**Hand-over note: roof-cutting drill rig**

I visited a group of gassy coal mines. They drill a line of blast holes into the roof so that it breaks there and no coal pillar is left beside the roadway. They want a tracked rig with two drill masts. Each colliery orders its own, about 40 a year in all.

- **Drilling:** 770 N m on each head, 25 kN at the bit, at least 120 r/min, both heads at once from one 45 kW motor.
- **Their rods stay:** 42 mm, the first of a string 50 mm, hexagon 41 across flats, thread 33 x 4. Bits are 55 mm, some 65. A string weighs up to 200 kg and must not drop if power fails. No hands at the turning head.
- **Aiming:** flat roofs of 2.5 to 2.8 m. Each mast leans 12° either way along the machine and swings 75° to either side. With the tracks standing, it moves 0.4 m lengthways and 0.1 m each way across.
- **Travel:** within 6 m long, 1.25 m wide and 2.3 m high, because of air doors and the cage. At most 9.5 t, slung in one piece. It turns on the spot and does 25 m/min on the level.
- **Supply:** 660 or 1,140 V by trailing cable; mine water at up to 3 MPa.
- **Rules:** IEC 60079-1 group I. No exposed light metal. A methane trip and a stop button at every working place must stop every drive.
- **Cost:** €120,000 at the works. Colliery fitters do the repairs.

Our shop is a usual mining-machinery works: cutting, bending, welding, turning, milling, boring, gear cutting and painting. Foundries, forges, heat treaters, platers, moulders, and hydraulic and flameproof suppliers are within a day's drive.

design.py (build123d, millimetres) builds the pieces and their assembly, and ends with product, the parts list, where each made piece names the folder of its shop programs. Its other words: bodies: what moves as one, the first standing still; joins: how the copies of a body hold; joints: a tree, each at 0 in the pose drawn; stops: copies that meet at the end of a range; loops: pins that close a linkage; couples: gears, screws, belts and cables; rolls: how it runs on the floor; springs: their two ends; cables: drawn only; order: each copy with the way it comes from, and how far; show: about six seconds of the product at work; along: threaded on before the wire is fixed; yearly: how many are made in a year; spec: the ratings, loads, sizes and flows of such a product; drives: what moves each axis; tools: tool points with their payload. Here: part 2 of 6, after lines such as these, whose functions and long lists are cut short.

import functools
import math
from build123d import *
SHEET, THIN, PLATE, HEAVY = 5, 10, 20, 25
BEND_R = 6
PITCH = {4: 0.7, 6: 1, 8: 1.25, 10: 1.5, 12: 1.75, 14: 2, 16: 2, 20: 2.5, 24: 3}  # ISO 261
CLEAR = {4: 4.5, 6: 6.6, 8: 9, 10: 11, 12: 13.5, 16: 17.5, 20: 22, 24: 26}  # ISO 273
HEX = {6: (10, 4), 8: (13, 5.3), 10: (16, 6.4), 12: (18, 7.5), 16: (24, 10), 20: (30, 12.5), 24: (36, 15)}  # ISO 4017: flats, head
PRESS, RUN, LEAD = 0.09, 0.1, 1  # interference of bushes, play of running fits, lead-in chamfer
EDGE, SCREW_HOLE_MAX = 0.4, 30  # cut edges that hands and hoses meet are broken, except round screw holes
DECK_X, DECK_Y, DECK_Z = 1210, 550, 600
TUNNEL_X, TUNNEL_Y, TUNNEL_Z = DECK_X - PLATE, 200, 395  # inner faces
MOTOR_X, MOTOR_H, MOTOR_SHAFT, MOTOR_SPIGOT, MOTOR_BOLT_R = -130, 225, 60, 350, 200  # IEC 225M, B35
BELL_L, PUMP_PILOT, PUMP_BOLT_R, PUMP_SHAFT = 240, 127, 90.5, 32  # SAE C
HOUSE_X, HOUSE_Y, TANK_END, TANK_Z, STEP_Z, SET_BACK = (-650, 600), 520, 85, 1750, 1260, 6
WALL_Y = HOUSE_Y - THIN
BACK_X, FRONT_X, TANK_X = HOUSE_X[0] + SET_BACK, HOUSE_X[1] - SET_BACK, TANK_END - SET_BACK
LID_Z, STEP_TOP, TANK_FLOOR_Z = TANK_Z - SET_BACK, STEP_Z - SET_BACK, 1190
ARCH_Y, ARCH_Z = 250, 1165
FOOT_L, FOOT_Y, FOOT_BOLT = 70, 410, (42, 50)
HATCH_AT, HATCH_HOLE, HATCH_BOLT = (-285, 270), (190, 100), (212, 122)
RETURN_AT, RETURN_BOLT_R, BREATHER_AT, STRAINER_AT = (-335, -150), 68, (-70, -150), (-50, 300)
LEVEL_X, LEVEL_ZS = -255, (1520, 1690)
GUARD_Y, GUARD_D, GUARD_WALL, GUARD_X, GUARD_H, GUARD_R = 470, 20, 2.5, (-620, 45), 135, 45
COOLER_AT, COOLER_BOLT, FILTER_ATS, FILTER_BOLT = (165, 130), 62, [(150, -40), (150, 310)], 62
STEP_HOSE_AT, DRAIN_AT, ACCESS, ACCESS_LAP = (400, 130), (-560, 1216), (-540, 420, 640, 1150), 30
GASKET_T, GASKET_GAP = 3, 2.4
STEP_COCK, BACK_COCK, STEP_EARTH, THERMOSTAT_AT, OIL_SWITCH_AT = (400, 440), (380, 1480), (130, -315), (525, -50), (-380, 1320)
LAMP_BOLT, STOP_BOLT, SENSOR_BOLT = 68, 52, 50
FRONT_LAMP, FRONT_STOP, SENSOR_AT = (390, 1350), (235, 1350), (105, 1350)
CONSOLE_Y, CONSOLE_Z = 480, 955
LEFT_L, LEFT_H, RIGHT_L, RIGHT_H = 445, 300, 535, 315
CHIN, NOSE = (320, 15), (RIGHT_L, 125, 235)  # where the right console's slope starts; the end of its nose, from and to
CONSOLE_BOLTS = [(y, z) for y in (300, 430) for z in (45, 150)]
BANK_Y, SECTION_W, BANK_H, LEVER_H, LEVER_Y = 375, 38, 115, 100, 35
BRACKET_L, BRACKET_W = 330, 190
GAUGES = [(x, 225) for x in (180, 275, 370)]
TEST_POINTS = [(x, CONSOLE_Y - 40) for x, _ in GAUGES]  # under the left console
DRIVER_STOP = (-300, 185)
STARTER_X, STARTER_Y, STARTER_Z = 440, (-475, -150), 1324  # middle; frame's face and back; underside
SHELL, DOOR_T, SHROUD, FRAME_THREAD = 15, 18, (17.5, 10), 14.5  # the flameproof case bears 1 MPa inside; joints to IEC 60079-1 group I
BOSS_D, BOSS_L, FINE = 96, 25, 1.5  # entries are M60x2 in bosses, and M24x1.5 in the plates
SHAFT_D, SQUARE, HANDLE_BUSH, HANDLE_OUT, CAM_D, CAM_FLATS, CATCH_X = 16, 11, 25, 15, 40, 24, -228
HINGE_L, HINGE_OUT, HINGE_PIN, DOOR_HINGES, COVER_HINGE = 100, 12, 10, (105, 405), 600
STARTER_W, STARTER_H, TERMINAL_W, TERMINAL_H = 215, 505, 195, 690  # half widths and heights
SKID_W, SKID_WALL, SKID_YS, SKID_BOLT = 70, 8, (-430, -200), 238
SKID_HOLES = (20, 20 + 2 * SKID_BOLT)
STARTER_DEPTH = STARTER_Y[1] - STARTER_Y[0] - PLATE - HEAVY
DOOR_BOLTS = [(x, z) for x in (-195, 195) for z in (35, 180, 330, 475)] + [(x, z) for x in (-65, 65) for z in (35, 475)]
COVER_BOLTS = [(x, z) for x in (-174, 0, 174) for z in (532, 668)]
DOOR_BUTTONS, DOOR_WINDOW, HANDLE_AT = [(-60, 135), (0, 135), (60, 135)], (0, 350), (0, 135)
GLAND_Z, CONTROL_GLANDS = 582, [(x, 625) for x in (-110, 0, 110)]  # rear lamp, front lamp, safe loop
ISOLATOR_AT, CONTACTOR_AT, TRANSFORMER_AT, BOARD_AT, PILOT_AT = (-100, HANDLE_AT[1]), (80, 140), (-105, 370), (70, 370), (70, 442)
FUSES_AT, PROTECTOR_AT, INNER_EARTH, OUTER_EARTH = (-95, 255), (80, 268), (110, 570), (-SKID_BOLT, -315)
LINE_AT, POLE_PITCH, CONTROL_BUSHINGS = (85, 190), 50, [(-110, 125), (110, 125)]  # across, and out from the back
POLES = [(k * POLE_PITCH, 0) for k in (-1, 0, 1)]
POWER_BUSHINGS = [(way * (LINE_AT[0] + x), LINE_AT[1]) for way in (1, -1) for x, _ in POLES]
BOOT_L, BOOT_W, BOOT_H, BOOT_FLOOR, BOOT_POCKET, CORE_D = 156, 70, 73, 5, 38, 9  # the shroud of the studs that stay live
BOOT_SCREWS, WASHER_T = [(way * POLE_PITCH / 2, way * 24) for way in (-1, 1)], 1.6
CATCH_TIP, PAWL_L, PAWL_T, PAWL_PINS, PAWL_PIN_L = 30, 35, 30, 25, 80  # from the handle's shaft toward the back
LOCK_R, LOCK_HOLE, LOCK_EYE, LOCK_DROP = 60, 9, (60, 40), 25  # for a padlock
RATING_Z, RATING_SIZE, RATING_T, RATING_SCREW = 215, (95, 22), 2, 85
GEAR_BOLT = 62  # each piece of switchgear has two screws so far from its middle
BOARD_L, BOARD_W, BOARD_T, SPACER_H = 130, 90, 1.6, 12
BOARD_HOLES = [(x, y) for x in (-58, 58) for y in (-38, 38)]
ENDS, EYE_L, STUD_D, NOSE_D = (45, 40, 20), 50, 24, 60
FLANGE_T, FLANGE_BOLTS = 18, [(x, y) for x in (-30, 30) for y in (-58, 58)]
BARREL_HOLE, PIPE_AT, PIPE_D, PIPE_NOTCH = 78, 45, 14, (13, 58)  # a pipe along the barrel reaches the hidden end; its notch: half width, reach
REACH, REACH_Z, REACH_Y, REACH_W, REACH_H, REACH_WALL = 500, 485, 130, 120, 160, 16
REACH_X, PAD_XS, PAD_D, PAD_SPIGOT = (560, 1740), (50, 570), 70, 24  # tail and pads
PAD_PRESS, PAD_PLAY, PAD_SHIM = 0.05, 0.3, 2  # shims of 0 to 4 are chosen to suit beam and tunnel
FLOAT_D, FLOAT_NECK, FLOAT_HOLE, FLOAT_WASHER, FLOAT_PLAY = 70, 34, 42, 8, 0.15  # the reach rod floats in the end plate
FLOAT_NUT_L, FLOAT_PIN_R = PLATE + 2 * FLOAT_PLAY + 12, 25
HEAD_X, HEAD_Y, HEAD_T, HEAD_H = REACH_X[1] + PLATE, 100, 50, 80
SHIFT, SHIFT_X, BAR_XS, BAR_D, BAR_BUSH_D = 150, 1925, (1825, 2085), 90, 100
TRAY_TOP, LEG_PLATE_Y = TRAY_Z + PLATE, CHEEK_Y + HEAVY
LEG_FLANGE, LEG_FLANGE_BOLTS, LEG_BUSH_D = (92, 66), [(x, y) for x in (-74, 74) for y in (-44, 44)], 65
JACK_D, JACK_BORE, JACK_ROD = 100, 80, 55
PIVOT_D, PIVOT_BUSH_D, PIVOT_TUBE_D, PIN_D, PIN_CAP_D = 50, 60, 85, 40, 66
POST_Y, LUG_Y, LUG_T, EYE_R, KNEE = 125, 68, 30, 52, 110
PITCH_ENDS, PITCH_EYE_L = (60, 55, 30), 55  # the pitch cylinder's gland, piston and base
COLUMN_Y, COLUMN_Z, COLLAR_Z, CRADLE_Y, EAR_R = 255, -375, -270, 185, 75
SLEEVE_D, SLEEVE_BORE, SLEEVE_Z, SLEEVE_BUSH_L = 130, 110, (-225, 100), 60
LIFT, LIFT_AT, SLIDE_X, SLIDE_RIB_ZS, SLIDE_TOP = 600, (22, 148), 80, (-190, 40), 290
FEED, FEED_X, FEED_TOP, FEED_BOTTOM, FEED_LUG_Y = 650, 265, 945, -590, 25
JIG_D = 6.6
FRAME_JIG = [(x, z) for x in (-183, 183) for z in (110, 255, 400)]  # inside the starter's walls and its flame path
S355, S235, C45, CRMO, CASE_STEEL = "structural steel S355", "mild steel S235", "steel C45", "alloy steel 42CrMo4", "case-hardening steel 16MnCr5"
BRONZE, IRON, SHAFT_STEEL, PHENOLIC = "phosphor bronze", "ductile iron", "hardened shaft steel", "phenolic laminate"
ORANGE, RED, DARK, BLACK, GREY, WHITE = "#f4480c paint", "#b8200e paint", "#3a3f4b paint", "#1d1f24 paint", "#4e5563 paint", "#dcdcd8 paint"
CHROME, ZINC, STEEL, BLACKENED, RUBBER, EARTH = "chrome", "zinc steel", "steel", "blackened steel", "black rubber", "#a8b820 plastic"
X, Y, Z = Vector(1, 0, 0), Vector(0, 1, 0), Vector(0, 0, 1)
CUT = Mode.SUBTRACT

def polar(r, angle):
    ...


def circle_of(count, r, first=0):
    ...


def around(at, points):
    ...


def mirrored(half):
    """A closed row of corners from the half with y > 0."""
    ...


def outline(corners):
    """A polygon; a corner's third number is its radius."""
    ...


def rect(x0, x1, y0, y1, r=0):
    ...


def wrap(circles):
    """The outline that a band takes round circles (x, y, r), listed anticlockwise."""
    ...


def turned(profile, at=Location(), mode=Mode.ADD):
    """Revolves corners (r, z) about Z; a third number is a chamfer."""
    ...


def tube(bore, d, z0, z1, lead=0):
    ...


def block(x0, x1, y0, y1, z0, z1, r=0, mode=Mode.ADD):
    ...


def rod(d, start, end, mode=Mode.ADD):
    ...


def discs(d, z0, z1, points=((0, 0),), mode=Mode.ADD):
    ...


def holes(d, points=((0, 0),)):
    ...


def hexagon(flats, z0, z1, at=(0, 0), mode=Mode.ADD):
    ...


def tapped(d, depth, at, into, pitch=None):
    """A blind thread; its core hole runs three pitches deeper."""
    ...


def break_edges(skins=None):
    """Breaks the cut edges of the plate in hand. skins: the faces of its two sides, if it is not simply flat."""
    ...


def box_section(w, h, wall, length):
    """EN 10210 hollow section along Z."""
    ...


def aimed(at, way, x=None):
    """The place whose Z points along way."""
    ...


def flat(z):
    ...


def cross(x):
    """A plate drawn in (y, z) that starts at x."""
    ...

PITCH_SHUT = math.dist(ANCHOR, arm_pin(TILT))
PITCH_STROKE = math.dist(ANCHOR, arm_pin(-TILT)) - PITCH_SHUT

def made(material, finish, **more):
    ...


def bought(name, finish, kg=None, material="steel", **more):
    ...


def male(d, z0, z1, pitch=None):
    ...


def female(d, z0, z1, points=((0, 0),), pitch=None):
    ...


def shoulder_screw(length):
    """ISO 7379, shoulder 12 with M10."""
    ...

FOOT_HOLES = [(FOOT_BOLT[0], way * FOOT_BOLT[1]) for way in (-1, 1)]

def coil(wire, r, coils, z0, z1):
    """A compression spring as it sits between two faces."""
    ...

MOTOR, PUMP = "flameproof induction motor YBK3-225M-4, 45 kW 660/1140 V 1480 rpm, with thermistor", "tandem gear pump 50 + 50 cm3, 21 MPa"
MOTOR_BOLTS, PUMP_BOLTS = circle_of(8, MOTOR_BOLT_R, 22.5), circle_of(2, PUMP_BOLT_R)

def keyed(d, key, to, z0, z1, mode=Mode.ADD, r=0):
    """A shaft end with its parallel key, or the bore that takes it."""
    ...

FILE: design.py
@bought("bell housing IEC 225 to SAE C", BLACK, 42, "cast iron", threads=female(16, 0, 20, MOTOR_BOLTS) + female(16, BELL_L, BELL_L - 25, PUMP_BOLTS))
def make_bell_housing():
    with BuildPart() as p:
        turned([(MOTOR_SPIGOT / 2 + 0.03, 0), (225, 0), (225, 20), (178, 20), (115, BELL_L), (PUMP_PILOT / 2 + 0.03, BELL_L), (PUMP_PILOT / 2 + 0.03, BELL_L - 25), (108, BELL_L - 25), (164, 20), (MOTOR_SPIGOT / 2 + 0.03, 6)])
        holes(16, MOTOR_BOLTS + PUMP_BOLTS)
    return p.part


@bought(PUMP, BLACK, 54, "cast iron")
def make_pump():
    with BuildPart() as p:
        extrude(wrap([(PUMP_BOLT_R, 0, 20), (0, 0, 76), (-PUMP_BOLT_R, 0, 20), (0, 0, 76)]), 20)
        discs(PUMP_PILOT, -10, 0)
        block(-62, 62, -75, 75, 20, 375, 40)
        for z0, z1 in ((70, 190), (215, 335)):
            block(-72, 72, -95, 95, z0, z1, 35)
        holes(CLEAR[16], PUMP_BOLTS)
        turned([(0, -10), (20.05, -10), (20.05, 79.9), (40.1, 79.9), (40.1, 345.1), (0, 345.1)], mode=CUT)
    return p.part


@bought(PUMP, STEEL, 11)
def make_pump_shaft():
    with BuildPart() as p:
        turned([(0, -12), (20, -12), (20, 80), (40, 80), (40, 345), (0, 345)])
        keyed(PUMP_SHAFT, 8, 19, -60, -12)
    return p.part


# ---------------------------------------------------------------- Housing and tank

HATCH_BOLTS = [(x * HATCH_BOLT[0], y * HATCH_BOLT[1]) for x in (-1, 0, 1) for y in (-1, 0, 1) if x or y]
RETURN_BOLTS, COOLER_BOLTS = circle_of(4, RETURN_BOLT_R, 45), circle_of(4, COOLER_BOLT * math.sqrt(2), 45)
WALL_BOLTS = [(way * y, CONSOLE_Z + z) for y, z in CONSOLE_BOLTS for way in (-1, 1)]


def pair(distance):
    return [(-distance, 0), (distance, 0)]


def upright_pair(distance):
    return [(0, -distance), (0, distance)]


def housing_side():
    extrude(outline([(HOUSE_X[0], DECK_Z), (HOUSE_X[1], DECK_Z), (HOUSE_X[1], STEP_Z, 15), (TANK_END, STEP_Z, 10), (TANK_END, TANK_Z, 15), (HOUSE_X[0], TANK_Z, 15)]), THIN)


@made(S235, ORANGE)
def make_near_wall():
    with BuildPart() as p:
        housing_side()
        holes(10, [(LEVEL_X, z) for z in LEVEL_ZS])
        break_edges()
    return p.part


ACCESS_BOLTS = [(ACCESS[0] + (ACCESS[1] - ACCESS[0]) * k / 4, z) for k in range(5) for z in (ACCESS[2] - ACCESS_LAP / 2, ACCESS[3] + ACCESS_LAP / 2)]
ACCESS_STUDS = ACCESS_BOLTS[3:8:4]


@made(S235, ORANGE)
def make_far_wall():
    with BuildPart() as p:
        housing_side()
        block(*ACCESS, 0, THIN, 40, CUT)
        holes(8, ACCESS_BOLTS)
        holes(16, [DRAIN_AT])
        break_edges()
    return p.part


@made(S235, ORANGE)
def make_access_cover():
    """Hangs on two studs. Pump and motor come out by its opening"""
    x0, x1, z0, z1 = ACCESS
    with BuildPart() as p:
        extrude(rect(x0 - ACCESS_LAP, x1 + ACCESS_LAP, z0 - ACCESS_LAP, z1 + ACCESS_LAP, 15), SHEET)
        holes(CLEAR[8], ACCESS_BOLTS)
        extrude([rect(x, x + 300, z, z + 10, 4) for x in (x0 + 100, x1 - 400) for z in range(z1 - 200, z1 - 50, 30)], SHEET, mode=CUT)  # vents
        extrude([rect(x - 60, x + 60, z0 + 200, z0 + 240, 18) for x in (x0 + 230, x1 - 230)], SHEET, mode=CUT)  # hand holds
        break_edges()
    return p.part


def end_wall(top):
    extrude(outline([(-WALL_Y, DECK_Z), (-ARCH_Y, DECK_Z), (-ARCH_Y, ARCH_Z, 50), (ARCH_Y, ARCH_Z, 50), (ARCH_Y, DECK_Z), (WALL_Y, DECK_Z), (WALL_Y, top), (-WALL_Y, top)]), THIN)
    holes(10, WALL_BOLTS)


@made(S235, ORANGE)
def make_motor_wall():
    with BuildPart() as p:
        end_wall(LID_Z - THIN)
        holes(16, [OIL_SWITCH_AT])
    return p.part


@made(S235, ORANGE)
def make_mounting_pad():
    """Welded on the tank's back, so that no screw of lamp, stop button or cock goes through into the oil"""
    with BuildPart() as p:
        extrude(rect(-LAMP_BOLT - 32, LAMP_BOLT + 32, -35, 35, 10), THIN)
        holes(8, pair(LAMP_BOLT) + pair(STOP_BOLT))
    return p.part


@made(S235, ORANGE)
def make_pump_wall():
    with BuildPart() as p:
        end_wall(STEP_TOP - THIN)
    return p.part


@made(S235, ORANGE)
def make_tank_wall():
    with BuildPart() as p:
        extrude(rect(-WALL_Y, WALL_Y, TANK_FLOOR_Z, LID_Z - THIN), THIN)
    return p.part


@made(S235, ORANGE)
def make_tank_floor():
    with BuildPart() as p:
        extrude(rect(BACK_X + THIN, TANK_X - THIN, -WALL_Y, WALL_Y), THIN)
        holes(NOSE_D + 1, [STRAINER_AT])
    return p.part


@made(S235, ORANGE)
def make_tank_baffle():
    with BuildPart() as p:
        extrude(rect(BACK_X + THIN, TANK_X - THIN, TANK_FLOOR_Z + THIN, LID_Z - 160), THIN)
        holes(90, [(BACK_X + 120, TANK_FLOOR_Z + 90)])
        holes(40, [(BACK_X + 260, TANK_FLOOR_Z + THIN)])  # lets both halves drain
    return p.part


@made(S235, ORANGE)
def make_tank_lid():
    with BuildPart() as p:
        extrude(rect(BACK_X, TANK_X, -WALL_Y, WALL_Y), THIN)
        break_edges()
        extrude(Pos(*HATCH_AT) * rect(-HATCH_HOLE[0], HATCH_HOLE[0], -HATCH_HOLE[1], HATCH_HOLE[1], 30), THIN, mode=CUT)
        holes(102, [RETURN_AT])
        holes(24, [BREATHER_AT])
        holes(10, around(HATCH_AT, HATCH_BOLTS) + around(RETURN_AT, RETURN_BOLTS))
    return p.part


def hatch_plate(t):
    extrude(rect(-HATCH_BOLT[0] - 20, HATCH_BOLT[0] + 20, -HATCH_BOLT[1] - 20, HATCH_BOLT[1] + 20, 20), t)
    holes(CLEAR[10], HATCH_BOLTS)


@made(S235, ORANGE)
def make_tank_hatch():
    with BuildPart() as p:
        hatch_plate(THIN)
        break_edges()
    return p.part


@made("rubber NBR", RUBBER)
def make_hatch_gasket():
    with BuildPart() as p:
        hatch_plate(GASKET_T)
        block(-HATCH_HOLE[0], HATCH_HOLE[0], -HATCH_HOLE[1], HATCH_HOLE[1], 0, GASKET_T, 30, CUT)
    return p.part


@made("rubber NBR", RUBBER)
def make_strainer_gasket():
    with BuildPart() as p:
        tube(NOSE_D + 1, 100, 0, GASKET_T)
    return p.part


@made(S235, ORANGE)
def make_step_plate():
    with BuildPart() as p:
        extrude(rect(TANK_X, FRONT_X, -WALL_Y, WALL_Y), THIN)
        holes(10, around(COOLER_AT, COOLER_BOLTS) + [spot for at in FILTER_ATS for spot in around(at, upright_pair(FILTER_BOLT))])
        holes(8, around(STEP_COCK, upright_pair(STOP_BOLT)) + around(THERMOSTAT_AT, upright_pair(STOP_BOLT)) + [STEP_EARTH])
        extrude(Pos(*STEP_HOSE_AT) * rect(-60, 60, -220, 220, 40), THIN, mode=CUT)
        break_edges()
    return p.part


@made(S235, ORANGE)
def make_housing_foot():
    with BuildPart() as p:
        extrude(outline(mirrored([(0, 80), (FOOT_L, 80, 15)])), PLATE)
        holes(CLEAR[16], FOOT_HOLES)
    return p.part


@made(S235, ORANGE)
def make_lamp_bracket():
    with BuildPart() as p:
        extrude(outline([(50, STEP_TOP), (490, STEP_TOP), (490, 1430, 20), (50, 1430, 20)]), THIN)
        break_edges()
        holes(8, around(FRONT_LAMP, pair(LAMP_BOLT)) + around(FRONT_STOP, upright_pair(STOP_BOLT)) + around(SENSOR_AT, upright_pair(SENSOR_BOLT)))
    return p.part


GUARD_PATH = [(0, 0), (0, 60), (GUARD_H - 60, GUARD_H), (GUARD_X[1] - GUARD_X[0], GUARD_H), (GUARD_X[1] - GUARD_X[0], 0)]


@made(S235, ORANGE)
def make_top_rail():
    with BuildPart() as p:
        with BuildLine() as path:
            FilletPolyline(*GUARD_PATH, radius=GUARD_R)
        with BuildSketch(Plane.XZ):
            Circle(GUARD_D / 2)
            Circle(GUARD_D / 2 - GUARD_WALL, mode=CUT)
        sweep(path=path.line)
    return p.part


@made(S235, RED)
def make_starter_skid():
    with BuildPart() as p:
        box_section(SKID_W, SKID_W, SKID_WALL, sum(SKID_HOLES))
        for z in SKID_HOLES:
            rod(CLEAR[12], (0, 0, z), (0, SKID_W, z), CUT)
    return p.part


@bought("tank top return filter 250 L/min 20 um", ORANGE, 7)
def make_return_filter():
    with BuildPart() as p:
        turned([(0, -330), (50, -330, 8), (50, 0), (82, 0), (82, 12), (52, 12), (52, 105), (58, 105), (58, 122, 4), (0, 122)])
        rod(44, (0, 0, 60), (75, 0, 60))
        holes(CLEAR[10], RETURN_BOLTS)
    return p.part


@bought("filler breather M24", ORANGE, 0.6, threads=male(24, 0, -14))
def make_breather():
    with BuildPart() as p:
        turned([(6, -14), (12, -14), (12, 0), (24, 0), (24, 70), (48, 70), (48, 118, 10), (0, 118), (0, 60), (6, 60)])
    return p.part


STUB_L, SUCTION_L = 60, 105


@bought("suction strainer 250 L/min with bulkhead stub M60x2", ZINC, 2.5, threads=male(NOSE_D, 0, -STUB_L, 2))
def make_strainer():
    with BuildPart() as p:
        turned([(24, -STUB_L), (NOSE_D / 2, -STUB_L), (NOSE_D / 2, 0), (55, 0), (55, 220, 5), (0, 220), (0, 210), (24, 210)])
    return p.part


@bought("suction ball valve DN50, M60x2, with lever", ZINC, 2.2, "brass", threads=female(NOSE_D, 0, 22, pitch=2))
def make_suction_valve():
    """z = 0 is the floor of its socket."""
    with BuildPart() as p:
        hexagon(70, 0, 22)
        turned([(0, 22 - SUCTION_L), (30, 22 - SUCTION_L), (30, -62), (46, -55), (46, -8), (34, 0), (0, 0)])
        rod(18, (0, 0, -32), (0, 62, -32))
        block(-10, 10, 62, 67, -170, -20)
        discs(NOSE_D, 0, 22, mode=CUT)
        holes(48)
    return p.part


@bought("intrinsically safe oil temperature switch M16, opens at 70 C, with end-of-line diode", "brass", 0.15, "brass", threads=male(16, 0, -12))
def make_oil_switch():
    with BuildPart() as p:
        hexagon(24, 0, 10)
        turned([(0, -45), (5, -45), (5, -12), (8, -12), (8, 0), (11, 0), (11, 40, 2), (0, 40)])
    return p.part


@bought("oil level gauge with thermometer", "#f0d8c8 plastic", 0.3)
def make_level_gauge():
    half = (LEVEL_ZS[1] - LEVEL_ZS[0]) / 2
    with BuildPart() as p:
        block(-15, 15, -half - 20, half + 20, 0, 16, 12)
        rod(14, (0, 20 - half, 14), (0, half - 20, 14))
        holes(CLEAR[10], upright_pair(half))
    return p.part


@bought("hollow bolt M10x26 with seals, for a level gauge", ZINC, 0.02, threads=male(10, -14, -26))
def make_hollow_bolt():
    with BuildPart() as p:
        hexagon(HEX[10][0], 0, HEX[10][1])
        discs(10, -26, 0)
        discs(4, -26, -4, mode=CUT)
        rod(3, (0, -5, -8), (0, 5, -8), CUT)
    return p.part


@bought("magnetic drain plug M16 with bonded seal", ZINC, 0.05, threads=male(16, 0, -12))
def make_drain_plug():
    with BuildPart() as p:
        hexagon(22, 0, 9)
        discs(16, -12, 0)
    return p.part


@bought("water ball valve G1/2, 4 MPa, with lever and foot", ZINC, 0.9, "brass")
def make_water_cock():
    with BuildPart() as p:
        block(-20, 20, -STOP_BOLT - 12, STOP_BOLT + 12, 0, 8, 10)
        block(-28, 28, -20, 20, 8, 48, 4)
        rod(28, (-48, 0, 28), (48, 0, 28))
        discs(14, 48, 58)
        block(-12, 110, -9, 9, 58, 63, 6)
        rod(13, (-48, 0, 28), (48, 0, 28), CUT)
        holes(CLEAR[8], upright_pair(STOP_BOLT))
    return p.part


@bought("thermostatic water valve G1/2, 4 MPa, opens at 45 C, with foot and remote bulb", "brass", 1.5, "brass")
def make_thermostat():
    with BuildPart() as p:
        block(-20, 20, -STOP_BOLT - 12, STOP_BOLT + 12, 0, 8, 10)
        block(-28, 28, -20, 20, 8, 48, 4)
        rod(28, (-40, 0, 28), (40, 0, 28))
        turned([(0, 48), (14, 48), (14, 70), (26, 74), (26, 120, 4), (0, 120)])
        rod(13, (-40, 0, 28), (40, 0, 28), CUT)
        holes(CLEAR[8], upright_pair(STOP_BOLT))
    return p.part


@bought("shell and tube oil cooler, water cooled to 4 MPa, 15 kW", RED, 24)
def make_oil_cooler():
    with BuildPart() as p:
        block(-76, 76, -76, 76, 0, 12, 12)
        turned([(0, 12), (62, 12), (62, 420), (70, 420), (70, 460), (45, 480), (0, 480)])
        for z in (150, 380):
            rod(40, (0, 0, z), (90, 0, z))
        for angle in (0, 90):
            rod(26, (0, 0, 440), (*polar(90, angle), 440))  # water out; water in, from the mine's hose
        holes(CLEAR[10], COOLER_BOLTS)
    return p.part


@bought("pressure filter 100 L/min 10 um", RED, 11)
def make_pressure_filter():
    with BuildPart() as p:
        block(-48, 48, -78, 78, 0, 12, 12)
        block(-48, 48, -46, 46, 12, 100, 10)
        turned([(0, 100), (42, 100), (42, 330, 12), (0, 330)])
        hexagon(30, 330, 345)
        holes(CLEAR[10], upright_pair(FILTER_BOLT))
    return p.part


# ---------------------------------------------------------------- Consoles: x out from the wall, z up from the floor

def console_tray(profile):
    """A channel of bent sheet, trimmed to its side view."""
    outer, inner = CONSOLE_Y, CONSOLE_Y - SHEET
    section = [(-outer, 400), (-outer, 0, BEND_R + SHEET), (outer, 0, BEND_R + SHEET), (outer, 400), (inner, 400), (inner, SHEET, BEND_R), (-inner, SHEET, BEND_R), (-inner, 400)]
    extrude(cross(0) * outline(section), 600)
    extrude(Plane.XZ * outline(profile), 2 * CONSOLE_Y, both=True, mode=Mode.INTERSECT)


def is_tray_skin(face):
    """Whether a face of such a channel is the sheet's own, not a cut one."""
    if face.geom_type == GeomType.CYLINDER:
        return abs(face.axis_of_rotation.direction.X) > 0.9
    box = face.bounding_box()
    return min(box.size.Y, box.size.Z) < 1e-3 and face.area > 2 * SHEET * box.diagonal


def gauge_holes():
    for x, z in GAUGES:
        rod(CLEAR[12], (x, CONSOLE_Y - SHEET, z), (x, CONSOLE_Y, z), CUT)


def left_console_blank():
    with BuildPart() as p:
        console_tray([(0, 0), (LEFT_L, 0), (LEFT_L, LEFT_H, 25), (0, LEFT_H)])
        block(-50, 380, -ARCH_Y, ARCH_Y, 0, SHEET, 30, CUT)  # room for the motor and the hoses
        holes(CLEAR[12], TEST_POINTS)
        gauge_holes()
    return p.part


def right_console_blank():
    with BuildPart() as p:
        console_tray([(0, 0), (CHIN[0], 0), CHIN, (NOSE[0], NOSE[1], 15), (NOSE[0], NOSE[2], 15), (RIGHT_L - 105, RIGHT_H, 15), (0, RIGHT_H)])
        block(-50, 270, -400, 400, 0, SHEET, 30, CUT)  # room for the hoses
        for x in (150, 270, 390):
            extrude(Plane.XZ * rect(x - 32, x + 32, RIGHT_H - 48, RIGHT_H - 24, 12), 2 * CONSOLE_Y, both=True, mode=CUT)
        gauge_holes()
    return p.part


def dressed_console(blank):
    with BuildPart() as p:
        add(blank)
        break_edges(faces().filter_by(is_tray_skin))
    return p.part


@made(S235, ORANGE)
def make_left_console():
    return dressed_console(left_console_blank())


@made(S235, ORANGE)
def make_right_console():
    return dressed_console(right_console_blank())


@made(S235, ORANGE)
def make_console_end():
    with BuildPart() as p:
        extrude(rect(SHEET - CONSOLE_Y, CONSOLE_Y - SHEET, SHEET, LEFT_H - 25, 0), SHEET)
        for y in (SHEET - CONSOLE_Y, CONSOLE_Y - SHEET):
            holes(4 * BEND_R, [(y, SHEET)])  # clears the channel's bends
        break_edges()
    return p.part


NOSE_SLOPE = math.degrees(math.atan2(NOSE[1] - CHIN[1], NOSE[0] - CHIN[0]))
NOSE_RAMP, NOSE_FACE = 235, 115


def console_nose_blank():
    """Drawn with its face on z = 0 and x up; the ramp is bent back from it."""
    along, inward = Vector(*polar(1, 90 + NOSE_SLOPE)), Vector(*polar(1, NOSE_SLOPE))
    knee = Vector(SHEET * math.tan(math.radians(45 - NOSE_SLOPE / 2)), SHEET)
    tip = along * NOSE_RAMP
    section = [(NOSE_FACE, 0), (NOSE_FACE, SHEET), (knee.X, knee.Y, BEND_R), tuple(tip + inward * SHEET)[:2], tuple(tip)[:2], (0, 0, BEND_R + SHEET)]
    with BuildPart() as p:
        extrude(Plane.XZ * outline(section), CONSOLE_Y - SHEET, both=True)
        discs(CLEAR[8], 0, SHEET, around((NOSE_FACE / 2 + 10, DRIVER_STOP[0]), upright_pair(STOP_BOLT)), CUT)
    return p.part


@made(S235, ORANGE)
def make_console_nose():
    with BuildPart() as p:
        add(console_nose_blank())
        ends = edges().filter_by(Axis.Y).sort_by(Axis.X)
        chamfer(ends[:2] + ends[-2:], EDGE)  # its sides are welded
    return p.part


@made(S235, ORANGE)
def make_console_flange():
    with BuildPart() as p:
        extrude(outline([(265, SHEET), (CONSOLE_Y - 20, SHEET), (CONSOLE_Y - SHEET, 20), (CONSOLE_Y - SHEET, 220), (265, 220, 15)]), THIN)
        holes(CLEAR[10], CONSOLE_BOLTS)
    return p.part


def bank_bolts(sections):
    return [(way * (sections * SECTION_W / 2 + 35), y) for way in (-1, 1) for y in (-35, 35)]


def lever_spots(sections):
    return [((k - (sections - 1) / 2) * SECTION_W, LEVER_Y) for k in range(sections)]


@made(S235, ORANGE)
def make_valve_bracket():
    edge = CONSOLE_Y - SHEET - BANK_Y
    with BuildPart() as p:
        extrude(outline([(-BRACKET_L / 2, edge - BRACKET_W, 15), (BRACKET_L / 2, edge - BRACKET_W, 15), (BRACKET_L / 2, edge), (-BRACKET_L / 2, edge)]), THIN)
        holes(10, bank_bolts(6) + bank_bolts(2))
        break_edges()
    return p.part


def valve_bank(sections):
    half = sections * SECTION_W / 2
    with BuildPart() as p:
        block(-half - 48, half + 48, -50, 50, 0, 15, 8)
        block(-half - 22, half + 22, -55, 55, 15, BANK_H - 20)
        for x, _ in lever_spots(sections):
            block(x - 17, x + 17, -65, 65, 20, BANK_H, 4)
            rod(24, (x, -85, 55), (x, 80, 55))  # spool caps
        discs(8, BANK_H - 14, BANK_H, lever_spots(sections), CUT)
        holes(CLEAR[10], bank_bolts(sections))
    return p.part


@bought("sectional control valve, 6 pressure-compensated spools, 80 L/min, with unloader, relief and port reliefs", "#d8280e paint", 30, "cast iron", threads=female(8, BANK_H, BANK_H - 14, lever_spots(6)))
def make_valve_bank():
    return valve_bank(6)


@bought("travel control valve, 2 spools and 2 inlets, with reliefs and drill or travel selector", BLACK, 13, "cast iron", threads=female(8, BANK_H, BANK_H - 14, lever_spots(2)))
def make_travel_valve():
    return valve_bank(2)


def lever(knob):
    with BuildPart() as p:
        turned([(0, -12), (4, -12), (4, 0), (6, 0), (6, 8), (4.5, 8), (4.5, LEVER_H - 40), (knob / 2, LEVER_H - 22), (knob / 2, LEVER_H, 5), (0, LEVER_H)])
    return p.part


@bought("valve lever M8", ZINC, 0.1, threads=male(8, 0, -12))
def make_valve_lever():
    return lever(24)


@bought("valve lever M8 with large knob", BLACK, 0.12, threads=male(8, 0, -12))
def make_travel_lever():
    return lever(34)


@bought("pressure gauge 63, 25 MPa, glycerine filled", "#5a2a1e paint", 0.25, threads=male(12, 0, -25))
def make_pressure_gauge():
    with BuildPart() as p:
        turned([(0, -25), (6, -25), (6, 0), (33, 0), (33, 26, 2), (28, 26), (28, 23), (0, 23)])
    return p.part


@bought("bulkhead test coupling M12, 40 MPa, with cap", ORANGE, 0.1, threads=male(12, 0, -25))
def make_test_coupling():
    with BuildPart() as p:
        hexagon(27, 0, 8)
        turned([(0, -25), (6, -25), (6, 8), (13, 8), (13, 26, 2), (0, 26)])
    return p.part


# ---------------------------------------------------------------- Starter: x across its face, y up from its underside

STARTER_SHAPE = [(-STARTER_W, SHELL), (STARTER_W, SHELL), (STARTER_W, STARTER_H + 5), (TERMINAL_W, STARTER_H + 5), (TERMINAL_W, TERMINAL_H, 8), (-TERMINAL_W, TERMINAL_H, 8), (-TERMINAL_W, STARTER_H + 5), (-STARTER_W, STARTER_H + 5)]
GEAR_SCREWS = [spot for at in (ISOLATOR_AT, CONTACTOR_AT, TRANSFORMER_AT) for spot in around(at, upright_pair(GEAR_BOLT))]
GEAR_SCREWS += [spot for at in (PILOT_AT, FUSES_AT, PROTECTOR_AT) for spot in around(at, pair(GEAR_BOLT))]


@made(S355, WHITE)
def make_starter_back():
    with BuildPart() as p:
        extrude(outline(STARTER_SHAPE), PLATE)
        break_edges()
        for x, y in GEAR_SCREWS:
            tapped(6, 12, (x, y, PLATE), -Z)
        for x, y in around(BOARD_AT, BOARD_HOLES):
            tapped(4, 9, (x, y, PLATE), -Z)
        tapped(8, 11, (*INNER_EARTH, PLATE), -Z)
        holes(24, CONTROL_GLANDS)
    return p.part


@made(S355, WHITE)
def make_starter_frame():
    """Its face is the flame path: milled on the welded case, and left bare."""
    with BuildPart() as p:
        extrude(outline(STARTER_SHAPE), HEAVY)
        break_edges()
        block(-175, 175, 52, 458, 0, HEAVY, 15, CUT)
        block(-152, 152, 550, 650, 0, HEAVY, 15, CUT)
        holes(JIG_D, FRAME_JIG)
        for x, y in DOOR_BOLTS + COVER_BOLTS:
            tapped(10, FRAME_THREAD, (x, y, HEAVY), -Z)
    return p.part


@made(S355, WHITE)
def make_starter_floor():
    with BuildPart() as p:
        extrude(rect(-SKID_BOLT - 20, SKID_BOLT + 20, *STARTER_Y, 10), SHELL)
        break_edges()
        holes(CLEAR[12], [(x, y) for x in (-SKID_BOLT, SKID_BOLT) for y in SKID_YS])
        holes(8, [OUTER_EARTH])
    return p.part


def starter_side():
    extrude(rect(-STARTER_DEPTH / 2, STARTER_DEPTH / 2, SHELL, STARTER_H - SHELL), SHELL)


@made(S355, WHITE)
def make_starter_side():
    with BuildPart() as p:
        starter_side()
    return p.part


@made(S355, WHITE)
def make_handle_side():
    with BuildPart() as p:
        starter_side()
        holes(HANDLE_BUSH, [(STARTER_DEPTH / 2 - 80, HANDLE_AT[1])])
    return p.part


def in_roof(points):
    return [(x, STARTER_DEPTH / 2 - out) for x, out in points]


BOOT_THREADS = around(*in_roof([LINE_AT]), BOOT_SCREWS)


@made(S355, WHITE)
def make_starter_roof():
    """Parts the terminal box from the switch chamber."""
    with BuildPart() as p:
        extrude(rect(5 - STARTER_W, STARTER_W - 5, -STARTER_DEPTH / 2, STARTER_DEPTH / 2), SHELL)
        break_edges()
        holes(24, in_roof(POWER_BUSHINGS + CONTROL_BUSHINGS))
        for x, y in BOOT_THREADS:
            tapped(6, SHELL / 2, (x, y, 0), Z)
    return p.part


@bought("ISO7089 M6", ZINC)
def make_shroud_washer():
    with BuildPart() as p:
        tube(6.4, 12, 0, WASHER_T)
    return p.part


@made(PHENOLIC, "#6a4a30 plastic")
def make_stud_shroud():
    """Shuts in the three studs that stay live with the isolator off, each in a pocket of its own; only their insulated cores come out"""
    with BuildPart() as p:
        block(-BOOT_L / 2, BOOT_L / 2, -BOOT_W / 2, BOOT_W / 2, 0, BOOT_H)
        discs(BOOT_POCKET, BOOT_FLOOR, BOOT_H, POLES, CUT)
        holes(CORE_D, POLES)
        holes(CLEAR[6], BOOT_SCREWS)
    return p.part


@made(S355, WHITE)
def make_terminal_side():
    with BuildPart() as p:
        extrude(rect(-STARTER_DEPTH / 2, STARTER_DEPTH / 2, STARTER_H, TERMINAL_H - 5 - SHELL), SHELL)
        holes(BOSS_D + 0.4, [(0, GLAND_Z)])
    return p.part


@made(S355, WHITE)
def make_terminal_roof():
    with BuildPart() as p:
        extrude(rect(5 - TERMINAL_W, TERMINAL_W - 5, -STARTER_DEPTH / 2, STARTER_DEPTH / 2), SHELL)
        break_edges()
    return p.part


@made(S355, WHITE, threads=female(NOSE_D, 0, BOSS_L, pitch=2))
def make_entry_boss():
    """Welded all round on both sides of its plate."""
    with BuildPart() as p:
        turned([(NOSE_D / 2, 0), (BOSS_D / 2, 0, 3), (BOSS_D / 2, BOSS_L, LEAD), (NOSE_D / 2, BOSS_L)])
    return p.part


def shrouded(points):
    """Holes for cap screws whose heads lie sunk."""
    holes(CLEAR[10], points)
    r, floor = SHROUD[0] / 2, DOOR_T - SHROUD[1]
    for x, y in points:
        turned([(0, floor), (r, floor), (r, DOOR_T - EDGE), (r + EDGE, DOOR_T), (0, DOOR_T)], Pos(x, y), CUT)


RATING_SCREWS = around((0, RATING_Z), pair(RATING_SCREW))


@made(S355, WHITE)
def make_starter_door():
    """Its back is the flame path, milled and left bare; the ear carries the catch."""
    ear = [(-STARTER_W, HANDLE_AT[1] + 35), (CATCH_X, HANDLE_AT[1] + 25), (CATCH_X, HANDLE_AT[1] - 25), (-STARTER_W, HANDLE_AT[1] - 35)]
    with BuildPart() as p:
        extrude(outline([(-STARTER_W, 18, 15), (STARTER_W, 18, 15), (STARTER_W, 492, 15), (-STARTER_W, 492, 15), *ear]), DOOR_T)
        break_edges()
        shrouded(DOOR_BOLTS)
        holes(24, DOOR_BUTTONS)
        holes(BOSS_D + 0.4, [DOOR_WINDOW])
        for x, y in RATING_SCREWS:
            tapped(4, 8, (x, y, DOOR_T), -Z)
    return p.part


@made(S235, ZINC)
def make_rating_plate():
    with BuildPart() as p:
        extrude(rect(-RATING_SIZE[0], RATING_SIZE[0], RATING_Z - RATING_SIZE[1], RATING_Z + RATING_SIZE[1], 4), RATING_T)
        holes(CLEAR[4], RATING_SCREWS)
    return p.part


@made(S355, WHITE)
def make_terminal_cover():
    with BuildPart() as p:
        extrude(rect(-TERMINAL_W, TERMINAL_W, 514, 686, 15), DOOR_T)
        break_edges()
        shrouded(COVER_BOLTS)
    return p.part


HANDLE_Y = STARTER_Y[1] - PLATE - 80

@made(S355, WHITE)
def make_door_catch():
    """Its throat passes the handle's flats only with the isolator off, as drawn; in the other two positions the door stays shut"""
    start = STARTER_Y[0] - DOOR_T - HANDLE_Y
    with BuildPart() as p:
        extrude(outline(mirrored([(start, 20), (-60, 20, 20), (-35, 36, 20), (CATCH_TIP, 36, 10)])), THIN)
        holes(CAM_D + 2)
        block(0, CATCH_TIP, -CAM_FLATS / 2 - 1.5, CAM_FLATS / 2 + 1.5, 0, THIN, mode=CUT)
    return p.part


PAWL_X, PAWL_BACK = CATCH_X + 2 - PAWL_T / 2, CATCH_TIP + PAWL_L
PAWL_ROOM = STARTER_Y[1] - HANDLE_Y - PAWL_BACK  # between pawl and guide, with the door shut


@made(S355, ZINC)
def make_handle_pawl():
    """The shut door's catch holds it back, as drawn. As the door opens, its springs push it over the handle's flats, and the isolator stays off"""
    throat = CAM_FLATS / 2 + 0.5
    with BuildPart() as p:
        extrude(outline(mirrored([(CAM_D / 2 + CATCH_TIP, throat, 3), (CATCH_TIP + 2, throat), (CATCH_TIP, throat + 2), (CATCH_TIP, PAWL_PINS + 13, 3), (PAWL_BACK, PAWL_PINS + 13, 3)])), PAWL_T)
        for y in (-PAWL_PINS, PAWL_PINS):
            tapped(10, 19, (PAWL_BACK, y, PAWL_T / 2), -X)
    return p.part


@made(S355, WHITE)
def make_pawl_guide():
    with BuildPart() as p:
        extrude(rect(-20, 70, -PAWL_PINS - 18, PAWL_PINS + 18, 8), PLATE)
        holes(12.5, upright_pair(PAWL_PINS))
    return p.part


@bought("shoulder screw ISO 7379 12x80 M10", BLACKENED, threads=male(10, 0, -16))
def make_pawl_pin():
    return shoulder_screw(PAWL_PIN_L)


@bought("stainless compression spring, wire 1.25, outer 16, 10 coils, free length 85", STEEL, material="stainless steel 304")
def make_pawl_spring():
    return coil(1.25, 7.375, 10, 0, PAWL_ROOM)


@made(S235, WHITE)
def make_padlock_eye():
    """With the isolator off, its hole lies in line with that of the handle's tab"""
    out, down = LOCK_EYE
    with BuildPart() as p:
        extrude(flat(-15) * outline([(0, 0), (out, 0), (out, SHEET), (SHEET, SHEET), (SHEET, down), (0, down)]), 30)
        rod(LOCK_HOLE, (0, LOCK_DROP, 0), (SHEET, LOCK_DROP, 0), CUT)
    return p.part


def hinge_half(way):
    """A barrel with its welding web toward -X."""
    web = sorted((3 * way, 11 * way), reverse=True)
    extrude(wrap([(0, 0, 9), *[(-HINGE_OUT, y, 0) for y in web]]), HINGE_L / 2, dir=-Z * way)


@bought("weld-on hinge 100, pin half", WHITE)
def make_hinge_pin():
    with BuildPart() as p:
        hinge_half(1)
        turned([(0, 0), (HINGE_PIN / 2, 0), (HINGE_PIN / 2, 30, 2), (0, 30)])
    return p.part


@bought("weld-on hinge 100, socket half", WHITE)
def make_hinge_socket():
    with BuildPart() as p:
        hinge_half(-1)
        discs(HINGE_PIN + 0.6, 0, 34, mode=CUT)  # the play lets the screws draw the flange flat
    return p.part


SIGHT_GLASS = "flameproof sight glass M60x2"


@bought(SIGHT_GLASS, "#9a9c98 paint", 0.5, threads=male(NOSE_D, 0, -30, 2))
def make_window_ring():
    with BuildPart() as p:
        turned([(26, -30), (NOSE_D / 2, -30), (NOSE_D / 2, 0), (48, 0), (48, 14, 3), (30, 14), (30, 11), (34, 11), (34, 3), (26, 3)])
    return p.part


@bought(SIGHT_GLASS, "clear", material="glass")
def make_window_pane():
    with BuildPart() as p:
        discs(68, 3, 11)
    return p.part


@bought("flameproof push button M24x1.5, 24 V 2 A", "#55585a paint", 0.15, threads=male(24, 0, -DOOR_T, FINE))
def make_push_button():
    with BuildPart() as p:
        turned([(0, -45), (10, -45), (10, -DOOR_T), (12, -DOOR_T), (12, 0), (19, 0), (19, 14, 2), (12, 14), (12, 22, 2), (0, 22)])
    return p.part


@bought("flameproof cable gland M60x2 with bell mouth and strain relief", BLACK, 3, threads=male(NOSE_D, 0, -30, 2))
def make_power_gland():
    with BuildPart() as p:
        turned([(15, -30), (NOSE_D / 2, -30), (NOSE_D / 2, 0), (40, 0), (40, 25), (66, 25), (66, 48, 3), (30, 48), (30, 90), (42, 100), (42, 135, 6), (24, 135), (15, 110)])
    return p.part


@bought("flameproof cable gland M24x1.5", BLACK, 0.3, threads=male(24, 0, -18, FINE))
def make_control_gland():
    with BuildPart() as p:
        turned([(4, -18), (12, -18), (12, 0), (19, 0), (19, 40, 3), (4, 40)])
    return p.part


def switchgear_base(w, points):
    block(-w / 2, w / 2, -GEAR_BOLT - 10, GEAR_BOLT + 10, 0, 6, 4)
    holes(CLEAR[6], points)


@bought("reversing isolator 1140 V 125 A with terminal shrouds, square socket 11", "#6a4a30 plastic", 4, "bakelite")
def make_isolator():
    half = (SQUARE + RUN) / 2
    with BuildPart() as p:
        switchgear_base(110, upright_pair(GEAR_BOLT))
        block(-55, 55, -50, 50, 6, 140, 8)
        for y in (-32, 32):
            block(-50, 50, y - 15, y + 15, 140, 150, 4)
        block(-55, -31, -half, half, 80 - half, 80 + half, mode=CUT)
    return p.part


HANDLE_SHAFT, CIRCLIP = STARTER_W - 5 + ISOLATOR_AT[0] - 55, (15.2, -SHELL - 1.3, 1.1)


@bought("isolator handle with interlock cam and padlock tab, shaft 16 with square 11", WHITE, 0.8)
def make_isolator_handle():
    cam = (HANDLE_OUT + 0.2, HANDLE_OUT + 40)
    with BuildPart() as p:
        block(-SQUARE / 2, SQUARE / 2, -SQUARE / 2, SQUARE / 2, -HANDLE_SHAFT - 22, 1 - HANDLE_SHAFT)
        turned([(0, 1 - HANDLE_SHAFT), (SHAFT_D / 2, 1 - HANDLE_SHAFT), *groove(CIRCLIP, SHAFT_D), (SHAFT_D / 2, cam[0]), (CAM_D / 2, cam[0]), (CAM_D / 2, cam[1]), (12, cam[1]), (12, 82, 3), (0, 82)])
        for way in (-1, 1):
            block(-CAM_D, CAM_D, *sorted((way * CAM_FLATS / 2, way * CAM_D)), *cam, mode=CUT)
        rod(20, (0, 0, 68), (-110, 0, 68))
        extrude(flat(LOCK_EYE[0] + 2) * wrap([(0, 0, 10), (0, -LOCK_R, 12)]), 6)
        holes(LOCK_HOLE, [(0, -LOCK_R)])
    return p.part


@made(BRONZE, "bronze")
def make_handle_bush():
    """The shaft's flame path: 30 long, with a gap of 0.1."""
    bore, seat = (SHAFT_D + RUN) / 2, (HANDLE_BUSH + PAD_PRESS) / 2
    with BuildPart() as p:
        turned([(bore, -SHELL), (seat, -SHELL, 0.5), (seat, 0), (16, 0), (16, HANDLE_OUT, LEAD), (bore, HANDLE_OUT, 0.5)])
    return p.part


@bought("circlip DIN 471 16x1", BLACKENED, material="spring steel", flexible=True)
def make_circlip():
    with BuildPart() as p:
        tube(CIRCLIP[0], 20, CIRCLIP[1] + 0.05, CIRCLIP[1] + 1.05)
        block(0, 12, -1, 1, -50, 50, mode=CUT)
    return p.part


@bought("vacuum contactor 1140 V 125 A, coil 24 V 0.8 A", "#30343a plastic", 6, "bakelite")
def make_contactor():
    with BuildPart() as p:
        switchgear_base(160, upright_pair(GEAR_BOLT))
        block(-80, 80, -50, 50, 6, 70, 6)
        discs(44, 70, 150, [(-52, 0), (0, 0), (52, 0)])
    return p.part


@bought("control transformer 660/1140 V with rectifier and fuses, 24 V DC 4 A", "#4a5a48 paint", 5)
def make_transformer():
    with BuildPart() as p:
        switchgear_base(110, upright_pair(GEAR_BOLT))
        block(-55, 55, -48, 48, 6, 70)
        block(-35, 35, -30, 30, 70, 100, 12)
    return p.part


def lying_gear():
    block(-GEAR_BOLT - 10, GEAR_BOLT + 10, -22, 22, 0, 6, 4)
    holes(CLEAR[6], pair(GEAR_BOLT))


BUSHING_OVER, BUSHING_UNDER = SHELL + 55, 55


@bought("flameproof bushing M24x1.5, 1140 V 125 A, stud M8", "#6a4a30 plastic", 0.2, "bakelite", threads=male(24, 0, -SHELL, FINE))
def make_power_bushing():
    with BuildPart() as p:
        hexagon(30, 0, 8)
        turned([(0, -BUSHING_OVER), (4, -BUSHING_OVER), (4, 20 - BUSHING_OVER), (10, 20 - BUSHING_OVER), (10, -SHELL), (12, -SHELL), (12, BUSHING_UNDER - 17), (4, BUSHING_UNDER - 17), (4, BUSHING_UNDER), (0, BUSHING_UNDER)])
    return p.part


@bought("flameproof line bushing M24x1.5, 7 potted cores of 1 mm2, with terminals", "brass", 0.15, "brass", threads=male(24, 0, -SHELL, FINE))
def make_control_bushing():
    with BuildPart() as p:
        hexagon(30, 0, 8)
        turned([(0, -SHELL - 20), (10, -SHELL - 20), (10, -SHELL), (12, -SHELL), (12, 12), (0, 12)])
    return p.part


@bought("intrinsically safe pilot relay and supply, 24 V in, 12 V 0.2 A out, diode-monitored loop", "#2858a8 plastic", 0.4, "bakelite")
def make_pilot_relay():
    with BuildPart() as p:
        lying_gear()
        block(-52, 52, -16, 16, 6, 60, 4)
    return p.part


@bought("three-pole fuse base with HRC fuses 1140 V 100 A", "#d8d4c8 plastic", 1.6, "bakelite")
def make_main_fuses():
    with BuildPart() as p:
        lying_gear()
        block(-54, 54, -32, 32, 6, 55, 4)
        for x in (-38, 0, 38):
            block(x - 15, x + 15, -28, 28, 55, 90, 3)
    return p.part


@bought("motor protector 1140 V 20 to 80 A: overload, phase loss and earth leakage, with trip contact", "#30343a plastic", 1.2, "bakelite")
def make_motor_protector():
    with BuildPart() as p:
        lying_gear()
        block(-54, 54, -32, 32, 6, 90, 4)
    return p.part


@bought("earth stud M8 with nuts and toothed washers", "brass", 0.03, "brass", threads=male(8, 0, -9))
def make_earth_stud():
    with BuildPart() as p:
        hexagon(HEX[8][0], 0, 16)
        discs(8, -9, 22)
    return p.part


@bought("hexagon spacer M4x12, male and female", "brass", material="brass", threads=male(4, 0, -7) + female(4, SPACER_H, SPACER_H - 9))
def make_board_spacer():
    with BuildPart() as p:
        hexagon(7, 0, SPACER_H)
        discs(4, -7, 0)
        discs(4, SPACER_H - 9, SPACER_H, mode=CUT)
    return p.part


@made("FR4", "green")
def make_protection_board():
    with BuildPart() as p:
        extrude(rect(-BOARD_L / 2, BOARD_L / 2, -BOARD_W / 2, BOARD_W / 2), BOARD_T)
        holes(4.3, BOARD_HOLES)
    return p.part


@bought("flameproof LED lamp 24 V 18 W", BLACK, 2.5)
def make_lamp():
    with BuildPart() as p:
        extrude(wrap([(LAMP_BOLT, 0, 12), (0, 0, 50), (-LAMP_BOLT, 0, 12), (0, 0, 50)]), 8)
        turned([(0, 8), (45, 8), (45, 55), (54, 62), (54, 85, 3), (44, 85), (44, 80), (0, 84)])
        holes(CLEAR[8], pair(LAMP_BOLT))
    return p.part


@bought("flameproof emergency stop button, latching, 24 V 2 A", "#3a2426 paint", 1.2)
def make_stop_button():
    with BuildPart() as p:
        block(-25, 25, -STOP_BOLT - 12, STOP_BOLT + 12, 0, 8, 10)
        block(-36, 36, -38, 38, 8, 42, 10)
        turned([(0, 42), (12, 42), (12, 52), (24, 52), (24, 64, 5), (0, 66)])
        holes(CLEAR[8], upright_pair(STOP_BOLT))
    return p.part


@bought("intrinsically safe methane cut-off sensor 12 V 0.1 A with contact", ZINC, 1.2)
def make_methane_sensor():
    with BuildPart() as p:
        block(-22, 22, -SENSOR_BOLT - 12, SENSOR_BOLT + 12, 0, 8, 10)
        block(-35, 35, -36, 36, 8, 45, 6)
        discs(30, 45, 65)
        holes(CLEAR[8], upright_pair(SENSOR_BOLT))
    return p.part


# ---------------------------------------------------------------- Bought cylinders: along Z, the barrel's mouth at z = 0

def barrel_length(stroke, ends=ENDS):
    return stroke + sum(ends)


def barrel(bore, rod_d, stroke, ends=ENDS, wall=5):
    (gland, _, base), r, end = ends, bore / 2 + wall, -barrel_length(stroke, ends)
    turned([(0, end), (r, end, 3), (r, 0, 1), (rod_d / 2 + 0.05, 0), (rod_d / 2 + 0.05, -gland), (bore / 2, -gland), (bore / 2, end + base), (0, end + base)])


def transfer_pipe(port, to):
    """Runs from the boss of the port at that z along the barrel's -Y side."""
    rod(PIPE_D + 8, (0, -33, port), (0, -PIPE_AT - 9, port))
    rod(PIPE_D, (0, -PIPE_AT, port), (0, -PIPE_AT, to))


def barrel_way(d, at, toward):
    """A plate's hole for a barrel, with the notch for its pipe toward +Y or -Y."""
    holes(d, [at])
    block(at[0] - PIPE_NOTCH[0], at[0] + PIPE_NOTCH[0], *sorted((at[1], at[1] + toward * PIPE_NOTCH[1])), -1000, 1000, 6, CUT)


def barrel_flange(z):
    """The flange reaches from z toward +Z."""
    extrude(flat(z) * (rect(-45, 45, -75, 75, 10) - Face(Wire.make_circle(34))), FLANGE_T)
    discs(CLEAR[12], z, z + FLANGE_T, FLANGE_BOLTS, CUT)


def piston_rod(bore, rod_d, stroke, out, end, ends=ENDS):
    gland, piston, _ = ends
    z = out - stroke - gland - piston
    turned([(0, z), (bore / 2 - 0.05, z), (bore / 2 - 0.05, z + piston), (rod_d / 2, z + piston), (rod_d / 2, end), (0, end)])


def eye(z, width, reach, pin=PIN_D, neck=42):
    """A cross tube for a pin along Y, on a neck that reaches so far along Z."""
    rod(1.6 * pin, (0, -width / 2, z), (0, width / 2, z))
    discs(neck, *sorted((z, z + reach)))
    rod(pin + RUN, (0, -width, z), (0, width, z), CUT)


def cylinder_name(size, stroke, fixing):
    return f"hydraulic cylinder {size} x {stroke:.0f}, 16 MPa, {fixing}, with load-holding valve"


REACH_CYLINDER, SHIFT_CYLINDER = cylinder_name("63/35", REACH, "head flange, both ports at the head"), cylinder_name("63/35", 2 * SHIFT, "middle flange, both ports at the base")
LIFT_CYLINDER, FEED_CYLINDER, PITCH_CYLINDER = cylinder_name("63/35", LIFT, "threaded nose"), cylinder_name("80/45", FEED, "eyes, pad for a float valve"), cylinder_name("140/70", PITCH_STROKE, "cross tubes")
REACH_MOUTH, SHIFT_MOUTH, LIFT_MOUTH = DECK_X + FLANGE_T, -100, SLIDE_RIB_ZS[1] + PLATE
REACH_OUT, SHIFT_OUT, LIFT_OUT = REACH_X[1] - FLOAT_PLAY - FLOAT_WASHER - REACH_MOUTH, HEAD_Y - SHIFT_MOUTH, LIFT_MOUTH - COLLAR_Z - HEAVY
SHIFT_FLANGE = -LEG_PLATE_Y - PLATE - FLANGE_T - SHIFT_MOUTH
FEED_MOUTH, PITCH_MOUTH = FEED_TOP - EYE_L - barrel_length(FEED), PITCH_EYE_L + barrel_length(PITCH_STROKE, PITCH_ENDS)
STUD_OVER = 26


@bought(REACH_CYLINDER, DARK)
def make_reach_barrel():
    with BuildPart() as p:
        barrel(63, 35, REACH)
        barrel_flange(-FLANGE_T)
        transfer_pipe(25 - barrel_length(REACH), -FLANGE_T)
        block(-40, 40, -125, -75, -FLANGE_T, 8, 4)  # holding valve
    return p.part


@bought(REACH_CYLINDER, CHROME, threads=male(STUD_D, REACH_OUT, REACH_OUT + FLOAT_WASHER + FLOAT_NUT_L))
def make_reach_rod():
    with BuildPart() as p:
        piston_rod(63, 35, REACH, REACH, REACH_OUT)
        discs(STUD_D, REACH_OUT, REACH_OUT + FLOAT_WASHER + FLOAT_NUT_L)
    return p.part


@bought(SHIFT_CYLINDER, BLACK)
def make_shift_barrel():
    end = -barrel_length(2 * SHIFT)
    with BuildPart() as p:
        barrel(63, 35, 2 * SHIFT)
        barrel_flange(SHIFT_FLANGE)
        transfer_pipe(-50, end + 90)
        block(-18, 18, -85, -33, end + 10, end + 90, 4)  # holding valve
    return p.part


@bought(SHIFT_CYLINDER, CHROME, threads=male(STUD_D, SHIFT_OUT, SHIFT_OUT + HEAD_T + STUD_OVER))
def make_shift_rod():
    with BuildPart() as p:
        piston_rod(63, 35, 2 * SHIFT, SHIFT, SHIFT_OUT)
        discs(STUD_D, SHIFT_OUT, SHIFT_OUT + HEAD_T + STUD_OVER)
    return p.part


@bought(LIFT_CYLINDER, ORANGE, threads=male(NOSE_D, 0, 36, 2))
def make_lift_barrel():
    with BuildPart() as p:
        barrel(63, 35, LIFT)
        tube(35 + RUN, NOSE_D, 0, 36)
    return p.part


@bought(LIFT_CYLINDER, CHROME, threads=male(STUD_D, LIFT_OUT, LIFT_OUT + HEAVY + STUD_OVER))
def make_lift_rod():
    with BuildPart() as p:
        piston_rod(63, 35, LIFT, 0, LIFT_OUT)
        discs(STUD_D, LIFT_OUT, LIFT_OUT + HEAVY + STUD_OVER)
    return p.part


FLOAT_VALVE, FLOAT_VALVE_T = aimed((-80, 0, -300), -X, Y), 40  # on the holding valve's back
FLOAT_SCREWS = [(x, y) for x in (-20, 20) for y in (-35, 35)]
FLOAT_THREADS = [[list((FLOAT_VALVE * Pos(x, y, z)).position) for z in (0, -20)] for x, y in FLOAT_SCREWS]


@bought(FEED_CYLINDER, RED, threads=[{"male": False, "d": 8, "pitch": PITCH[8], "from": start, "to": end} for start, end in FLOAT_THREADS])
def make_feed_barrel():
    with BuildPart() as p:
        barrel(80, 45, FEED)
        eye(FEED_MOUTH - FEED_TOP, 2 * FEED_LUG_Y - 1, EYE_L)
        block(-80, -41, -30, 30, -660, -250, 6)  # holding valve and its pipe
        for start, end in FLOAT_THREADS:
            rod(8, start, end, CUT)
    return p.part


@bought("float valve, 20 L/min: pilot-operated bypass of the feed's holding valve, with relief set to 1 MPa", RED, 1.8)
def make_float_valve():
    with BuildPart() as p:
        block(-30, 30, -45, 45, 0, FLOAT_VALVE_T, 4)
        for y in (-14, 14):
            hexagon(22, FLOAT_VALVE_T, FLOAT_VALVE_T + 18, (0, y))  # the two cartridges
        holes(CLEAR[8], FLOAT_SCREWS)
    return p.part


@bought(FEED_CYLINDER, CHROME)
def make_feed_rod():
    with BuildPart() as p:
        piston_rod(80, 45, FEED, FEED, FEED_MOUTH - FEED_BOTTOM - EYE_L)
        eye(FEED_MOUTH - FEED_BOTTOM, 2 * FEED_LUG_Y - 1, -EYE_L)
    return p.part


@bought(PITCH_CYLINDER, BLACK)
def make_pitch_barrel():
    with BuildPart() as p:
        barrel(140, 70, PITCH_STROKE, PITCH_ENDS, 10)
        eye(-PITCH_MOUTH, 2 * POST_Y - 1, PITCH_EYE_L, PIVOT_D, 76)
        block(72, 113, -35, 35, -220, -90, 5)  # holding valve
    return p.part


@bought(PITCH_CYLINDER, CHROME)
def make_pitch_rod():
    with BuildPart() as p:
        piston_rod(140, 70, PITCH_STROKE, 0, PITCH_SHUT - PITCH_MOUTH - PITCH_EYE_L, PITCH_ENDS)
        eye(PITCH_SHUT - PITCH_MOUTH, 2 * LUG_Y - 1, -PITCH_EYE_L, PIVOT_D, 70)
    return p.part


# ---------------------------------------------------------------- Pins and bushes

def headed_pin(d, length):
    with BuildPart() as p:
        turned([(0, -length), (d / 2 - 0.04, -length, 2), (d / 2 - 0.04, 0), (d / 2 + 8, 0), (d / 2 + 8, 10, LEAD), (0, 10)])
        tapped(16, 30, (0, 0, -length), Z)
    return p.part


@made(CRMO, ZINC)
def make_pivot_pin():
    return headed_pin(PIVOT_D, 2 * (POST_Y + HEAVY))


@made(CRMO, ZINC)
def make_pitch_pin():
    return headed_pin(PIVOT_D, 2 * (LUG_Y + LUG_T))


@made(CRMO, ZINC)
def make_feed_pin():
    return headed_pin(PIN_D, 2 * (FEED_LUG_Y + PLATE))


@made(S355, ZINC)
def make_pin_cap():
    with BuildPart() as p:
        tube(CLEAR[16], PIN_CAP_D, 0, THIN)
    return p.part


def bush(shaft, seat, length, play, grease=0):
    with BuildPart() as p:
        tube(shaft + play, seat + PRESS, 0, length, LEAD)
        if grease:
            rod(grease, (0, 0, length / 2), (seat, 0, length / 2), CUT)
    return p.part


@made(BRONZE, "bronze")
def make_pivot_bush():
    return bush(PIVOT_D, PIVOT_BUSH_D, 50, 1.5 * RUN)


@made(BRONZE, "bronze")
def make_bar_bush():
    return bush(BAR_D, BAR_BUSH_D, HEAD_T, 3 * RUN, 6)


@made(BRONZE, "bronze")
def make_leg_bush():
    return bush(JACK_ROD, LEG_BUSH_D, PLATE, 6 * RUN)


@made(BRONZE, "bronze")
def make_sleeve_bush():
    return bush(JACK_D, SLEEVE_BORE, SLEEVE_BUSH_L, 6 * RUN)  # play for the distance of the two columns


# ---------------------------------------------------------------- Reach beam

PAD_SEATS = [((x * REACH_W / 2, y * REACH_H / 2, z), (x, y, 0)) for z in PAD_XS for x, y in ((1, 0), (0, 1), (0, -1))]


@made(S355, GREY)
def make_reach_beam():
    with BuildPart() as p:
        box_section(REACH_W, REACH_H, REACH_WALL, REACH_X[1] - REACH_X[0])
        for at, out in PAD_SEATS:
            rod(PAD_SPIGOT, at, Vector(at) - Vector(out) * (REACH_WALL + 1), CUT)
    return p.part


@made(BRONZE, "bronze")
def make_wear_pad():
    t = TUNNEL_Y - REACH_Y - REACH_W / 2 - PAD_SHIM - PAD_PLAY
    with BuildPart() as p:
        turned([(0, -13), ((PAD_SPIGOT + PAD_PRESS) / 2, -13, LEAD), ((PAD_SPIGOT + PAD_PRESS) / 2, 0), (PAD_D / 2, 0), (PAD_D / 2, t, 2), (0, t)])
    return p.part


@made(S235, ZINC)
def make_pad_shim():
    with BuildPart() as p:
        tube(PAD_SPIGOT + 1, PAD_D, 0, PAD_SHIM)
    return p.part


@made(S355, ZINC)
def make_float_washer():
    with BuildPart() as p:
        tube(STUD_D + 0.5, FLOAT_D, 0, FLOAT_WASHER)
    return p.part
